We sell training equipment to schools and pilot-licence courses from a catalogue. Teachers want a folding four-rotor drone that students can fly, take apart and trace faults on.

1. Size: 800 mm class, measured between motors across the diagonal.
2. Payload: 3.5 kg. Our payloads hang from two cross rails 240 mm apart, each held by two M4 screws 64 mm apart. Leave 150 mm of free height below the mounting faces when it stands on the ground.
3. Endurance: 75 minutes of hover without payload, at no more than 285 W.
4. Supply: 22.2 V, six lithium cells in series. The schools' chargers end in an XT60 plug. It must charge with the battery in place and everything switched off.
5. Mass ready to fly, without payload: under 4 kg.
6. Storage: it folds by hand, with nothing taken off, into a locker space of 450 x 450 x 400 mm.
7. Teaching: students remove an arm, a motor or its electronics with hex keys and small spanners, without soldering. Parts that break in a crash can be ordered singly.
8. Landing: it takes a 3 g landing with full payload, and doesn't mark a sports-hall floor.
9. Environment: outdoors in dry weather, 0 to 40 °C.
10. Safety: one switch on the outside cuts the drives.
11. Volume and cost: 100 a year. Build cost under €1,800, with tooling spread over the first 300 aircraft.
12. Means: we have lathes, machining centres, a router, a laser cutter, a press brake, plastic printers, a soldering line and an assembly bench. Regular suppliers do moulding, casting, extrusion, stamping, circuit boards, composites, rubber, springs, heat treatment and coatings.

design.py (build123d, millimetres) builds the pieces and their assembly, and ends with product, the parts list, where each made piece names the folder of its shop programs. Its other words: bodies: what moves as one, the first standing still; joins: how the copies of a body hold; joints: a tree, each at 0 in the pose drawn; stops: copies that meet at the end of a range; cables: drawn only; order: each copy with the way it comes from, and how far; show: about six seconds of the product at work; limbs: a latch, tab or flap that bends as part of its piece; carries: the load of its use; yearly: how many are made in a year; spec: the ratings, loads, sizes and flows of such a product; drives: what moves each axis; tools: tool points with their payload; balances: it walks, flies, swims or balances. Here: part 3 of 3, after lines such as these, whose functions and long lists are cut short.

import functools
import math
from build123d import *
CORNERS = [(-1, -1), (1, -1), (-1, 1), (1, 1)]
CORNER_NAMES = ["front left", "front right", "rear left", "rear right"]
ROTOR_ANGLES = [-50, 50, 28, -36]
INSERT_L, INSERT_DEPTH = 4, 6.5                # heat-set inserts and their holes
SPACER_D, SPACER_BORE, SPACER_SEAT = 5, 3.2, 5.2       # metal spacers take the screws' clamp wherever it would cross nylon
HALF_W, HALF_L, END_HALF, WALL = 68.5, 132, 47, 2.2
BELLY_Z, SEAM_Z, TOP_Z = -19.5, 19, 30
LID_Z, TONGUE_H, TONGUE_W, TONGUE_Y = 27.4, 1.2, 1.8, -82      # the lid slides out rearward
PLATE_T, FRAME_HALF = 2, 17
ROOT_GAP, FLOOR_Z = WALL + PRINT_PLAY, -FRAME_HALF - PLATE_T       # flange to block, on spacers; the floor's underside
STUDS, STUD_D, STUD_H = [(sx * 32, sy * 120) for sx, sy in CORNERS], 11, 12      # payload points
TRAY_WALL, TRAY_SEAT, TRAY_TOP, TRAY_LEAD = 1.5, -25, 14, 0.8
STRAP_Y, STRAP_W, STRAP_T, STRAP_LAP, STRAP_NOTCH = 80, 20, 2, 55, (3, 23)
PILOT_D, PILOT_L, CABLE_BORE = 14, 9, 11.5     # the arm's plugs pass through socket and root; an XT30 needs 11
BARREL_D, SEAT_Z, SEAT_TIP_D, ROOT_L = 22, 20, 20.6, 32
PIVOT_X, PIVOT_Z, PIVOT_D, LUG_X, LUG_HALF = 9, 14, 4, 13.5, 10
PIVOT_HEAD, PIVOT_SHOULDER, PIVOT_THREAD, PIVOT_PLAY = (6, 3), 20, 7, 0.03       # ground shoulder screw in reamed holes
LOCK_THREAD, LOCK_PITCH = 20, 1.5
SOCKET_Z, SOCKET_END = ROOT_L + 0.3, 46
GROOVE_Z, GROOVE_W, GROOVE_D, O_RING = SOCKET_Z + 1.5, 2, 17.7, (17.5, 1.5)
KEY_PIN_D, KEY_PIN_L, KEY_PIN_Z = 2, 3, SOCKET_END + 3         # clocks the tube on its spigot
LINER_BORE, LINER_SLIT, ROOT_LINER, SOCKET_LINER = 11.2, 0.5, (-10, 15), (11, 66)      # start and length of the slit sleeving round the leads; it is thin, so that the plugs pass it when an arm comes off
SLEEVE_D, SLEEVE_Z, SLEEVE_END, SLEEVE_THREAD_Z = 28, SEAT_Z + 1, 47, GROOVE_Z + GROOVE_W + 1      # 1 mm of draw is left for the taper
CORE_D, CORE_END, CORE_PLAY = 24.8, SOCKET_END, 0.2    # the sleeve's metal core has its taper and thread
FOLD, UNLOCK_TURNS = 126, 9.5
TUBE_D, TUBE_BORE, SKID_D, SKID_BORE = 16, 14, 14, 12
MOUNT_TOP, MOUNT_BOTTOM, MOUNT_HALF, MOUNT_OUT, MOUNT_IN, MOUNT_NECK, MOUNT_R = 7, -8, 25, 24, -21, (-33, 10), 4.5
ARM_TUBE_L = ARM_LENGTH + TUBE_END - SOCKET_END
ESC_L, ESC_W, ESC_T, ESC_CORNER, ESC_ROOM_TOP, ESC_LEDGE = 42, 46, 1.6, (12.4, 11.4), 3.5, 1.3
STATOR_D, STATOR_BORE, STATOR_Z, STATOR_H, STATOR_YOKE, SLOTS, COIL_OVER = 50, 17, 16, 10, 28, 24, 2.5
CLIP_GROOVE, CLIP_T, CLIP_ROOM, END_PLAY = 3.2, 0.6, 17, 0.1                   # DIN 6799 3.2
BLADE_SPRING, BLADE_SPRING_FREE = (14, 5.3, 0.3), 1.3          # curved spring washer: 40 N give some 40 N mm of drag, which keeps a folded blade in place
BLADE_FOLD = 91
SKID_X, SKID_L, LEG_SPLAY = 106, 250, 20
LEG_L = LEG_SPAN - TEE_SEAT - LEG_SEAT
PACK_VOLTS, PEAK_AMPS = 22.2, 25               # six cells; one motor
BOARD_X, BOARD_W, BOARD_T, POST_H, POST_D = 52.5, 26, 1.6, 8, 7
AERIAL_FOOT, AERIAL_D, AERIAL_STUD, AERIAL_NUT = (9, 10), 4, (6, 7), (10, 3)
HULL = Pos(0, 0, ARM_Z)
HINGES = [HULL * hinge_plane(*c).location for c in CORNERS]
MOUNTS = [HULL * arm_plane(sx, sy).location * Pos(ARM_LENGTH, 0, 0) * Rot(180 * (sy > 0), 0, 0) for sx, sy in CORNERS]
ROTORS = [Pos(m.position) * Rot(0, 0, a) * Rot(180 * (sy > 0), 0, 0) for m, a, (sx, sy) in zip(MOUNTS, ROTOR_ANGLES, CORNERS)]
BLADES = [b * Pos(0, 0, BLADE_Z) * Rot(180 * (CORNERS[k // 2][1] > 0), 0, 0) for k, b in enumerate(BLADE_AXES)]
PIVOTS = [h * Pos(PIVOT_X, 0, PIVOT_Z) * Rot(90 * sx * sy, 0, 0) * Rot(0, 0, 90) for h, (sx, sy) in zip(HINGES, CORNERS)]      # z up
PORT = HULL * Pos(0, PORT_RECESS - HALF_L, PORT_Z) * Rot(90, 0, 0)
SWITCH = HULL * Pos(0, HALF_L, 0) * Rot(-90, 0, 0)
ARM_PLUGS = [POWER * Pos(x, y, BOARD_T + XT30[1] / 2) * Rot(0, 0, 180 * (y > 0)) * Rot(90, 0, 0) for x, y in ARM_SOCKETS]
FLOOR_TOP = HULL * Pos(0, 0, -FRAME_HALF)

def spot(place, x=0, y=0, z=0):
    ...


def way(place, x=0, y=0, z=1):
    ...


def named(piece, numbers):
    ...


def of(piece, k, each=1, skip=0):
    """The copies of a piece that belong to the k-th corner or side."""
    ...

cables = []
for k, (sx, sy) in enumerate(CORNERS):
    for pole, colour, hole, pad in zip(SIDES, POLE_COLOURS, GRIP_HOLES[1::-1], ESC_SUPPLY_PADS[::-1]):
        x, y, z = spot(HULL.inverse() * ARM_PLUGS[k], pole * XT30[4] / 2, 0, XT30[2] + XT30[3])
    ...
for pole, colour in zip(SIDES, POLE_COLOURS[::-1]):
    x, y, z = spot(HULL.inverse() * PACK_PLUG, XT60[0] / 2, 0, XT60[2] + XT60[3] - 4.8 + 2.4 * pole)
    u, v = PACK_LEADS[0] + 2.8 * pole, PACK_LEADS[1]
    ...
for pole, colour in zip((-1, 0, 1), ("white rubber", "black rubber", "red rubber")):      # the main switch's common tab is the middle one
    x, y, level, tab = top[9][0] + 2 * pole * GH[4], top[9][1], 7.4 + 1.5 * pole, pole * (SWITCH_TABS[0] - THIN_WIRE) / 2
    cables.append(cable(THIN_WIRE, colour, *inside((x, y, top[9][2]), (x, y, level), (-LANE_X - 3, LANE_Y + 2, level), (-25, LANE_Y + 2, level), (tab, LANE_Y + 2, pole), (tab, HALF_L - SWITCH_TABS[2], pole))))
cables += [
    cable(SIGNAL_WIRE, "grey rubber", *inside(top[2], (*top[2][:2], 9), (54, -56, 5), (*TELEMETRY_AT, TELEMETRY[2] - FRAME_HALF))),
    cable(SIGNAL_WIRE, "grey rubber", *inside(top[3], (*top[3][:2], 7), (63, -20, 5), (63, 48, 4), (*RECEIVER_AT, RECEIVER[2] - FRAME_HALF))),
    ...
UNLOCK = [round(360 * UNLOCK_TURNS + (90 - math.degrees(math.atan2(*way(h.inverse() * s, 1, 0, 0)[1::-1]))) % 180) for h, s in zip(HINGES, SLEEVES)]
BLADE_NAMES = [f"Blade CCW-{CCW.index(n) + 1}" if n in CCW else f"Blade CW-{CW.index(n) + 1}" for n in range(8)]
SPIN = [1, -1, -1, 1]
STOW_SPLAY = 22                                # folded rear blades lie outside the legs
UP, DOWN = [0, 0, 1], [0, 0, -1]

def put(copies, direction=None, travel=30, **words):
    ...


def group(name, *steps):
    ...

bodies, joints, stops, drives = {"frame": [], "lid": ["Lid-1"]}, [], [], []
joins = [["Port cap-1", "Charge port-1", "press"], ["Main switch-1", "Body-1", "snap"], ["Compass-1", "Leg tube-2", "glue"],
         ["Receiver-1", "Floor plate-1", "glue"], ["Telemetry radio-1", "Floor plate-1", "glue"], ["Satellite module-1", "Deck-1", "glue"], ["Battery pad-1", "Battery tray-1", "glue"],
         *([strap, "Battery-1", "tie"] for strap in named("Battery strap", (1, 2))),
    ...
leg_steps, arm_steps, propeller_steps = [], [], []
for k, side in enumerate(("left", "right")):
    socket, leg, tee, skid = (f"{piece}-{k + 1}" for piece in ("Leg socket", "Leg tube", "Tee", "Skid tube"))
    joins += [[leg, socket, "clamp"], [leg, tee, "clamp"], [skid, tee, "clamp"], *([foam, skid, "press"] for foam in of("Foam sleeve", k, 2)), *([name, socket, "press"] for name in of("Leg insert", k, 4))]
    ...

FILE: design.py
for k, (corner, (sx, sy)) in enumerate(zip(CORNER_NAMES, CORNERS)):
    root, socket, sleeve, tube, mount, base, stator, winding, shaft, clip, bell, flux, magnets, hub, plate, esc, pad, sink, ring = (f"{piece}-{k + 1}" for piece in (
        "Hinge root", "Hinge socket", "Lock sleeve", "Arm tube", "Motor mount", "Motor base", "Stator", "Winding", "Motor shaft", "Shaft clip", "Bell", "Flux ring", "Magnet ring",
        "Hub", "Clamp plate", "Speed controller", "Thermal pad", "Heat sink", "Sleeve ring"))
    outers, inners, shims, blades = of("Bearing outer", k, 2), of("Bearing inner", k, 2), of("Hinge shim", k, 2), BLADE_NAMES[2 * k:2 * k + 2]
    inserts, sink_screws, washers = of("Small insert", k, 4, 8), of("Cover screw", k, 4, 8), of("Blade washer", k, 4)
    root_liner, socket_liner, grip, core, pin, cover = (f"{piece}-{k + 1}" for piece in ("Root liner", "Socket liner", "Lead grip", "Sleeve core", "Key pin", "Mount cover"))
    bullet_sockets, bullet_plugs, spacers, springs = of("Bullet socket", k, 3), of("Bullet plug", k, 3), of("Motor spacer", k, 4), of("Blade spring", k, 2)
    arm, rotor, hinge = f"{corner} arm", f"{corner} rotor", HINGES[k]
    outward, inward, motor_side, sink_side = way(hinge), way(hinge, z=-1), way(MOUNTS[k]), way(MOUNTS[k], z=-1)
    bodies[arm] = [socket, ring, tube, mount, base, stator, winding, esc, pad, sink, *shims, *outers, *inserts, *sink_screws, *of("Motor screw", k, 4),
                   *of("Motor washer", k, 4), *spacers, *of("Collar screw", k, 2), *of("Collar nut", k, 2), socket_liner, pin, cover, grip, *bullet_sockets, *bullet_plugs]
    bodies[f"{corner} sleeve"] = [sleeve, core]
    bodies[rotor] = [shaft, clip, bell, flux, magnets, hub, plate, *inners, *washers, *springs, *of("Hub screw", k, 2), *of("Blade bush", k, 2), *of("Blade screw", k, 2)]
    joins += [[tube, socket, "glue"], [pin, socket, "press"], [tube, mount, "clamp"], [sleeve, core, "glue"], [stator, base, "glue"], [pad, sink, "glue"], [shaft, bell, "press"],
              [flux, bell, "glue"], [magnets, flux, "glue"], *([shim, socket, "glue"] for shim in shims), *([name, mount, "press"] for name in inserts), *([name, base, "press"] for name in outers),
              *([name, mount, "glue"] for name in spacers), [root_liner, root, "glue"], [socket_liner, socket, "glue"], [grip, mount, "press"],
              *(pair for a, b in zip(bullet_sockets, bullet_plugs) for pair in ([a, esc, "solder"], [b, a, "press"]))]
    stowed = math.degrees(math.atan2(outward[1], outward[0])) + 90 - sx * STOW_SPLAY * (sy > 0) - ROTOR_ANGLES[k]
    joints += [
        {"name": f"{corner} fold", "type": "hinge", "on": "frame", "moves": arm, "at": spot(PIVOTS[k]), "axis": way(hinge, 0, 1, 0), "range": [0, FOLD], "holds_by": [shims[0], root],
         "after": {f"{corner} lock": UNLOCK[k], rotor: round((stowed + 180) % 360 - 180), f"{corner} blade 1": 90, f"{corner} blade 2": -90}},
        {"name": f"{corner} lock", "type": "screw", "on": arm, "moves": f"{corner} sleeve", "at": spot(hinge, z=SEAT_Z), "axis": outward, "pitch": LOCK_PITCH, "range": [0, UNLOCK[k]],
         "comes_out": True, "holds_by": [ring, core]},
        {"name": rotor, "type": "hinge", "on": arm, "moves": rotor, "at": spot(ROTORS[k], z=STATOR_Z), "axis": UP}]
    stops += [{"joint": f"{corner} fold", "at": 0, "between": [socket, root]}, {"joint": f"{corner} fold", "at": FOLD, "between": [sleeve, "Body-1"]},
              {"joint": f"{corner} lock", "at": 0, "between": [core, root]}]
    drives.append({"joint": rotor, "by": [stator, magnets], "rated": 0.45, "peak": 0.7, "speed": 36000})      # direct drive, 340 rpm/V: 16 A and 25 A
    for n, blade in enumerate(blades):
        name = f"{corner} blade {n + 1}"
        bodies[name] = [blade]
        joints.append({"name": name, "type": "hinge", "on": rotor, "moves": name, "at": spot(BLADES[2 * k + n]), "axis": UP, "range": [-BLADE_FOLD, BLADE_FOLD], "holds_by": [washers[2 * n], blade]})
    # The controller comes with its harness. Its plugs are drawn through mount, tube, socket and root, and pass the liners both ways; the slit grip is clipped over the leads.
    arm_steps += [
        put(of("Root spacer", k, 4), outward, 10), put([root], outward), put(of("Root screw", k, 4), outward),
        group(f"{corner} bell", put([flux]), put([magnets], motor_side, 20), put([bell], motor_side, 20), put([shaft], motor_side, 40)),
        group(f"{corner} motor", put([base]), put([outers[0], inners[0]], sink_side, 15), put([outers[1], inners[1]], motor_side, 15), put([stator, winding], motor_side),
              put([f"@{corner} bell"], motor_side, 40), put([clip], in_place="opened")),      # the clip is sprung on from the side
        group(f"{corner} controller", put([esc]), put(bullet_sockets, motor_side, 10)),
        group(f"{corner} drive", put([mount]), put(inserts, sink_side, 10), put(spacers, motor_side, 10), put([f"@{corner} motor"], motor_side),
              put(of("Motor washer", k, 4), sink_side), put(of("Motor screw", k, 4), sink_side), put([grip], path=[way(MOUNTS[k], 6, 0, 0), way(MOUNTS[k], z=-20)]),
              put([f"@{corner} controller"], sink_side, 20), put([cover], sink_side, 10), put([pad], sink_side, 10), put([sink], sink_side, 10), put(sink_screws, sink_side, 15), put(bullet_plugs, outward, 10)),
        group(f"{corner} nut", put([core]), put([sleeve], outward)),
        group(arm, put([socket]), put([pin], way(hinge, 1, 0, 0), 10), put(shims[:1], way(hinge, 0, -1, 0), 10), put(shims[1:], way(hinge, 0, 1, 0), 10), put([ring], outward, 60), put([tube], outward, 40),
              put([f"@{corner} nut"], outward, ARM_TUBE_L + 40), put([f"@{corner} drive"], outward, 40),
              put(of("Collar nut", k, 2), way(MOUNTS[k], 0, 1, 0), 10), put(of("Collar screw", k, 2), way(MOUNTS[k], 0, -1, 0), 20), put([socket_liner], inward, 70)),
        put([root_liner], outward, 50), put([f"@{arm}"], outward, 40),
        put(of("Pivot spring", k), way(PIVOTS[k]), 10), put(of("Pivot screw", k), way(PIVOTS[k]), 40), put(of("Lock nut", k), way(PIVOTS[k], z=-1), 20)]
    propeller_steps += [put([hub], motor_side, 15), put(of("Hub screw", k, 2), motor_side, 20), put(of("Blade bush", k, 2), motor_side, 15), put(springs, motor_side, 15), put(washers[::2], motor_side, 15),
                        put(blades, motor_side, 25), put(washers[1::2], motor_side, 15), put([plate], motor_side, 15), put(of("Blade screw", k, 2), motor_side, 20)]

NOSE_LIFT = 2.5
limbs = [{"name": "lid nose", "of": "Lid-1", "box": [[-HALF_W, -HALF_L, LID_Z - 1], [HALF_W, TONGUE_Y - 1, TOP_Z + 2]], "at": spot(HULL, 0, TONGUE_Y - 1, (LID_Z + TOP_Z) / 2),
          "axis": [-1, 0, 0], "range": [0, NOSE_LIFT]}]      # the whole front of the lid bows between its tongues
joints.append({"name": "lid", "type": "slide", "on": "frame", "moves": "lid", "at": spot(HULL, z=LID_Z), "axis": [0, 1, 0], "range": [0, 200], "comes_out": True,
               "after": {"lid nose": NOSE_LIFT}, "holds_by": ["lid nose", "Canopy-1"]})
stops.append({"joint": "lid", "at": 0, "between": ["Lid-1", "Canopy-1"]})

order = [
    put(["Floor plate-1"]), put(of("Corner block", 0, 4) + of("Standoff", 0, 4), UP), put(of("Frame screw", 0, 12), DOWN),
    put(of("Payload stud", 0, 4), DOWN), put(of("Stud screw", 0, 4), UP),
    put(of("Board post", 0, 4) + of("Damper", 0, 4), UP), put(of("Board screw", 0, 8), DOWN),
    group("tray", put(["Battery tray-1"]), put(of("Tray insert", 0, 8) + of("Beam spacer", 0, 4), UP, 10)), put(["@tray"], DOWN, 50), put(of("Tray screw", 0, 8), UP),
    group("gear", put(["Leg beam-1"]), *leg_steps), put(["@gear"], DOWN), put(of("Beam screw", 0, 4), UP),
    put(["Control aerial-1", "Telemetry aerial-1"], DOWN, 15), put(of("Aerial nut", 0, 2), UP),
    group("power board", put(["Power board-1"]), put(of("Power socket", 0, 5) + ["Signal socket-6", "Switch socket-1"], UP), put(["Battery socket-1"], DOWN)),
    group("flight controller", put(["Flight controller-1"]), put(of("Signal socket", 0, 5) + of("Throttle socket", 0, 4), UP)),
    put(["@power board"], UP, 50), put(["@flight controller"], UP, 50), put(of("Board screw", 1, 8), UP, 50), put(["Receiver-1", "Telemetry radio-1", "Battery pad-1"], UP, 50),
    group("body", put(["Body-1"]), put(of("Small insert", 0, 6), UP, 10), put(named("Small insert", (7, 8)), way(PORT), 10), put(["Charge port-1"], way(PORT)),
          put(named("Cover screw", (7, 8)), way(PORT)), put(["Port cap-1"], way(PORT)), put(["Main switch-1"], way(SWITCH))),
    put(["@body"], UP, 60), *arm_steps,
    *(put([f"Power plug-{k + 1}"], path=[way(p, z=7), [0, 0, 50]]) for k, p in enumerate(ARM_PLUGS)), put(["Power plug-5", "Switch plug-1"] + of("Signal plug", 0, 6) + of("Throttle plug", 0, 4), UP, 40),
    put(["Deck-1"], UP), put(of("Frame screw", 1, 12), UP), put(["Satellite module-1"], UP),
    put(["Canopy-1"], UP), put(of("Cover screw", 0, 6), UP),
    put(["Battery-1"], UP, 60), put(of("Battery strap", 0, 2), in_place="threaded"), put(["Battery plug-1"], DOWN, 15),
    put(["Lid-1"], [0, 1, 0], 2 * HALF_L), *propeller_steps]


def made(name, material, finish, **words):
    return {name: {"folder": name.lower().replace(" ", "_"), "material": material, "finish": finish, **words}}


def bought(name, what, finish=None, material=None, grams=None, **words):
    return {name: {"bought": what, **{key: v for key, v in (("finish", finish), ("material", material), ("grams", grams)) if v}, **words}}


def tapped(d, pitch, low, high, male=False):
    return [{"male": male, "d": d, "pitch": pitch, "from": [0, 0, low], "to": [0, 0, high]}]


def spacer(name, length):
    return bought(name, f"aluminium spacer {SPACER_D} x {SPACER_BORE} x {length:g}", BRIGHT, "aluminium 6061-T6", round(0.031 * length, 2))


def carbon_tube(name, d, bore, length, ends=""):
    return bought(name, f"carbon fibre tube {d} x {bore} x {length:.0f}{ends}", "#232325 plastic", "carbon fibre", round(math.pi / 4 * (d * d - bore * bore) * length * 1.55e-3, 1))


NYLON, BLACK, BRIGHT = "#38383a plastic", "#1e1e20 anodised aluminium", "aluminium"
CARBON_SHEET = "phenolic laminate"
FILLED_NYLON = "PA6-GF30"
pieces = {
    **made("Floor plate", CARBON_SHEET, "#232325 plastic"), **made("Deck", CARBON_SHEET, "#232325 plastic"),
    **made("Body", "PA12", NYLON), **made("Canopy", "PA12", NYLON), **made("Lid", "PA12", "#48484a plastic"),
    **made("Corner block", "aluminium 6061-T6", BRIGHT), **made("Payload stud", "aluminium 6061-T6", BLACK),
    **made("Hinge root", "aluminium 7075-T6", BRIGHT),
    **made("Hinge socket", "aluminium 7075-T6", BLACK, threads=tapped(LOCK_THREAD, LOCK_PITCH, GROOVE_Z + GROOVE_W, SOCKET_END, True)),
    **made("Hinge shim", "phosphor bronze", "bronze"), **made("Lock sleeve", "PA12", NYLON),
    **made("Sleeve core", "aluminium 7075-T6", BLACK, threads=tapped(LOCK_THREAD, LOCK_PITCH, SLEEVE_THREAD_Z, CORE_END)),
    **made("Motor mount", "PA12", NYLON), **made("Mount cover", "PA12", NYLON), **made("Heat sink", "aluminium 6061-T6", BLACK), **made("Thermal pad", "silicone", "grey rubber"),
    **made("Lead grip", "silicone", "black rubber"),
    **made("Speed controller", "FR4", "green plastic"), **made("Power board", "FR4", "green plastic"), **made("Flight controller", "FR4", "green plastic"),
    **made("Motor base", "aluminium 7075-T6", BLACK), **made("Bell", "aluminium 7075-T6", "#2c2c2e anodised aluminium"),
    **made("Flux ring", "mild steel S235", "#1e1e20 paint"), **made("Motor shaft", "stainless steel 420", "stainless steel"),
    **made("Hub", "aluminium 7075-T6", BRIGHT), **made("Clamp plate", "aluminium 7075-T6", BRIGHT),
    **made("Blade bush", "stainless steel 303", "stainless steel"), **made("Blade washer", "PTFE", "white plastic"),
    **made("Blade CCW", FILLED_NYLON, "#444446 plastic"), **made("Blade CW", FILLED_NYLON, "#444446 plastic"),
    **made("Battery tray", "PA12", NYLON), **made("Leg beam", "aluminium 6061-T6", BLACK), **made("Leg socket", "PA12", NYLON), **made("Tee", "PA12", NYLON),
    **made("Foam sleeve", "foam", "black foam", inside="#d0141e foam"), **made("Battery pad", "foam", "black foam"),
    **carbon_tube("Arm tube", TUBE_D, TUBE_BORE, ARM_TUBE_L, ", ends slotted"), **carbon_tube("Leg tube", TUBE_D, TUBE_BORE, LEG_L), **carbon_tube("Skid tube", SKID_D, SKID_BORE, SKID_L),
    **bought("Stator", "wound motor stator 5010, 24 slots, 340 rpm/V, 22.2 V 550 W", "steel", "electrical steel M270-35A", 70),
    **bought("Winding", "wound motor stator 5010, 24 slots, 340 rpm/V, 22.2 V 550 W", "copper", "copper", 30),
    **bought("Magnet ring", "motor rotor magnet set, 28 poles N45SH, 54.4 x 50.8 x 11", "nickel", "neodymium", 22),
    **bought("Bearing outer", "BEARING 695"), **bought("Bearing inner", "BEARING 695"), **bought("Shaft clip", f"DIN6799 {CLIP_GROOVE}"),
    **bought("Pivot screw", f"shoulder screw {PIVOT_D} x {PIVOT_SHOULDER}, M3", "stainless steel", "stainless steel 420", 2.9, threads=tapped(3, 0.5, -PIVOT_SHOULDER - PIVOT_THREAD, -PIVOT_SHOULDER, True)),
    **bought("Pivot spring", "disc springs DIN 2093 A 8, four nested", "stainless steel", "stainless spring steel 301", 0.4),
    **bought("Blade spring", "curved spring washer {} x {} x {}, {} high".format(*BLADE_SPRING, BLADE_SPRING_FREE), "stainless steel", "stainless spring steel 301", 0.3, flexible=True),
    **spacer("Root spacer", ROOT_GAP), **spacer("Motor spacer", MOUNT_TOP - ESC_ROOM_TOP), **spacer("Beam spacer", FLOOR_Z - TRAY_SEAT),
    **bought("Key pin", f"ISO2338 {KEY_PIN_D}x{KEY_PIN_L}"), **bought("Motor washer", "ISO7089 M3", "stainless steel"), **bought("Sleeve ring", "ORING {}x{}".format(*O_RING)),
    **bought("Frame screw", "ISO7380 M3x8", "stainless steel"), **bought("Motor screw", "ISO7380 M3x8", "stainless steel"), **bought("Stud screw", "ISO7380 M4x8", "stainless steel"), **bought("Cover screw", "ISO7380 M2.5x8", "stainless steel"),
    **bought("Leg screw", "ISO10642 M3x10", "stainless steel"), **bought("Board screw", "ISO7380 M3x5", "stainless steel"), **bought("Blade screw", "ISO7380 M3x14", "stainless steel"),
    **bought("Root screw", "ISO4762 M3x12", "stainless steel"), **bought("Hub screw", "ISO4762 M3x10", "blackened steel"),
    **bought("Tray screw", "ISO7380 M3x8", "stainless steel"), **bought("Beam screw", "ISO7380 M3x18", "stainless steel"), **bought("Aerial nut", "ISO4035 M6", "stainless steel"),
    **bought("Collar screw", "ISO7380 M2.5x10", "blackened steel"), **bought("Collar nut", "ISO4032 M2.5", "blackened steel"),
    # Blackened stainless steel, since two of each lie beside the compass
    **bought("Pinch screw", "ISO4762 M3x14", "blackened steel", "stainless steel 316"), **bought("Lock nut", "ISO10511 M3", "blackened steel", "stainless steel 316"),
    **bought("Small insert", f"INSERT M2.5x{INSERT_L}"), **bought("Leg insert", f"INSERT M3x{INSERT_L}"), **bought("Tray insert", f"INSERT M3x{INSERT_L}"),
    **bought("Root liner", f"slit nylon film sleeving {CABLE_BORE} x {LINER_BORE} x {ROOT_LINER[1]}", "black plastic", "PA6", 0.1),
    **bought("Socket liner", f"slit nylon film sleeving {CABLE_BORE} x {LINER_BORE} x {SOCKET_LINER[1]}", "black plastic", "PA6", 0.4),
    **bought("Standoff", f"hexagon spacer M3 x {2 * FRAME_HALF}, aluminium", BRIGHT, "aluminium 6061-T6", 1.8, threads=tapped(3, 0.5, 0, 2 * FRAME_HALF)),
    **bought("Board post", f"hexagon spacer M3 x {POST_H}, aluminium", BRIGHT, "aluminium 6061-T6", 0.4, threads=tapped(3, 0.5, 0, POST_H)),
    **bought("Damper", f"vibration damper M3, {POST_D} x {POST_H}", "blue rubber", "silicone", 0.8, threads=tapped(3, 0.5, 0, POST_H)),
    **bought("Charge port", "XT60E-F panel socket 30 A", "black plastic", "PA6", 7), **bought("Port cap", "XT60E dust cap", "#2a2a2c rubber", "rubber", 2),
    **bought("Power socket", "XT30 board socket 30 A", "yellow plastic", "PA6", 1.2), **bought("Power plug", "XT30 plug 30 A", "yellow plastic", "PA6", 1.2),
    **bought("Battery socket", "XT60 board socket, 60 A, 120 A peak", "yellow plastic", "PA6", 4), **bought("Battery plug", "XT60 angled plug, 60 A, 120 A peak", "yellow plastic", "PA6", 5),
    **bought("Bullet socket", "3.5 mm bullet socket 40 A, angled, for boards", "brass", "brass C360", 0.4), **bought("Bullet plug", "3.5 mm bullet plug 40 A in an insulating sleeve", "black plastic", "brass C360", 0.5),
    **bought("Signal socket", "JST GH socket, 4 poles", "white plastic", "PA6", 0.2), **bought("Signal plug", "JST GH plug, 4 poles", "white plastic", "PA6", 0.1),
    **bought("Throttle socket", "JST GH socket, 3 poles", "white plastic", "PA6", 0.2), **bought("Throttle plug", "JST GH plug, 3 poles", "white plastic", "PA6", 0.1),
    **bought("Switch socket", "JST GH socket, 5 poles", "white plastic", "PA6", 0.2), **bought("Switch plug", "JST GH plug, 5 poles", "white plastic", "PA6", 0.1),
    **bought("Main switch", "changeover rocker switch, 21 x 15, three tabs in a row", "black plastic", "PA6", 4),
    **bought("Receiver", "2.4 GHz control receiver with aerial socket, 5 V 0.1 A", "black plastic", "ABS", 3),
    **bought("Telemetry radio", "915 MHz telemetry radio with aerial socket, 5 V 0.2 A", "black plastic", "ABS", 8),
    **bought("Control aerial", "2.4 GHz whip aerial with M6 stud and coaxial lead", "black rubber", "TPU", 4, threads=tapped(AERIAL_STUD[0], 1, 0, AERIAL_STUD[1], True)),
    **bought("Telemetry aerial", "915 MHz whip aerial with M6 stud and coaxial lead", "black rubber", "TPU", 5, threads=tapped(AERIAL_STUD[0], 1, 0, AERIAL_STUD[1], True)),
    **bought("Satellite module", "GNSS receiver, CAN, 5 V 0.15 A", "white plastic", "ABS", 18),
    **bought("Compass", "RM3100 compass module, potted, CAN, 5 V 0.05 A", "black plastic", "ABS", 6),
    **bought("Battery", "lithium-ion battery pack 6S3P 21700, 22.2 V 18 Ah 100 A, with fuse, balancing protection board and thermistor", "blue plastic", "PVC", 1420),
    **bought("Battery strap", f"hook-and-loop strap {STRAP_W} x 300", "black fabric", "fabric", 6),
}


def every(word, values):
    return {f"{corner} {word}": v for corner, v in zip(CORNER_NAMES, values)}


STOWED = {name: v for j in joints if j["name"].endswith("fold") for name, v in j["after"].items()}

product = {
    "name": "Folding training quadcopter, 800 mm",
    "yearly": 100,
    "pieces": pieces, "bodies": bodies, "joins": joins, "joints": joints, "stops": stops, "limbs": limbs, "drives": drives, "order": order,
    "balances": True,
    "tools": [{"on": "Floor plate-1", "at": spot(FLOOR_TOP, z=-PLATE_T - STUD_H), "payload_kg": 3.5}],
    "carries": [{"on": of("Payload stud", 0, 4), "newtons": 35}],
    # Supply rails
    #   22.2 V; 14 A in hover, 38 A with payload, 100 A peak: battery > XT60 under the belly (the isolator) > shunts on the power board > four XT30 > 16 AWG pairs > speed controllers.
    #     The return passes four FETs on the power board, which start softly. The main switch is a changeover: off, it shorts their gates and cuts drives and controls; on, it closes its other contact.
    #     With neither contact closed a wire is broken, and the power board's processor holds the FETs on only while the flight controller reports flight.
    #   25.2 V, 9 A of charge: charge port > XT30 > 15 A fuse > battery, on the battery's side of the FETs, so that it charges switched off.
    #   5 V, 0.6 A: step-down converter on the power board > sense lead > flight controller > receiver, telemetry radio, satellite module, compass.
    #     The sense lead's other two poles are CAN: volts and amperes to the flight controller, flight or ground back to the power board.
    #   3.3 V, 0.2 A: regulator on the flight controller > processor, two inertial units, second compass, barometer, CAN driver.
    # Each motor: its speed controller, three bullet plugs and phase leads; throttle, telemetry and their own ground by the white lead from a three-pole socket of the flight controller.
    # Each speed controller has 400 uF and a surge diode at its bridge, and a shunt by which it holds the current to 25 A and drops a blocked rotor.
    # No brakes or encoders: the controllers sense back EMF. The radio's kill switch stops all four through the flight controller.
    # The flight controller ends a burst after 3 s, at 60 A in all and 0.45 N m on the motors' average, and allows the next a minute later.
    "cables": cables,
    "show": [
        {"move": every("rotor", [1440 * s for s in SPIN]), "seconds": 2.2, "steady": True},
        {"move": {name: v + 1440 * SPIN[CORNER_NAMES.index(name[:-6])] if name.endswith("rotor") else v for name, v in STOWED.items()}, "seconds": 1.2},
        {"move": every("fold", [FOLD] * 4), "seconds": 1.3},
        {"move": every("fold", [0] * 4), "seconds": 1.1},
        {"move": {name: 0 for name in STOWED if not name.endswith("rotor")}, "seconds": 0.9},
        {"move": every("rotor", [2520 * s for s in SPIN]), "seconds": 1.3, "steady": True}],
    "spec": {"grams": 3400,
             "volts": PACK_VOLTS, "watts": 311, "run_hours": 1.15,      # hovering without payload, on nine tenths of the pack
             "loads": [{"on": f"Motor base-{k + 1}", "newtons": 35, "way": UP} for k in range(4)]      # full thrust
             + [{"on": tee, "newtons": 105, "way": UP} for tee in of("Tee", 0, 2)]},      # a landing at 3 g with payload
}
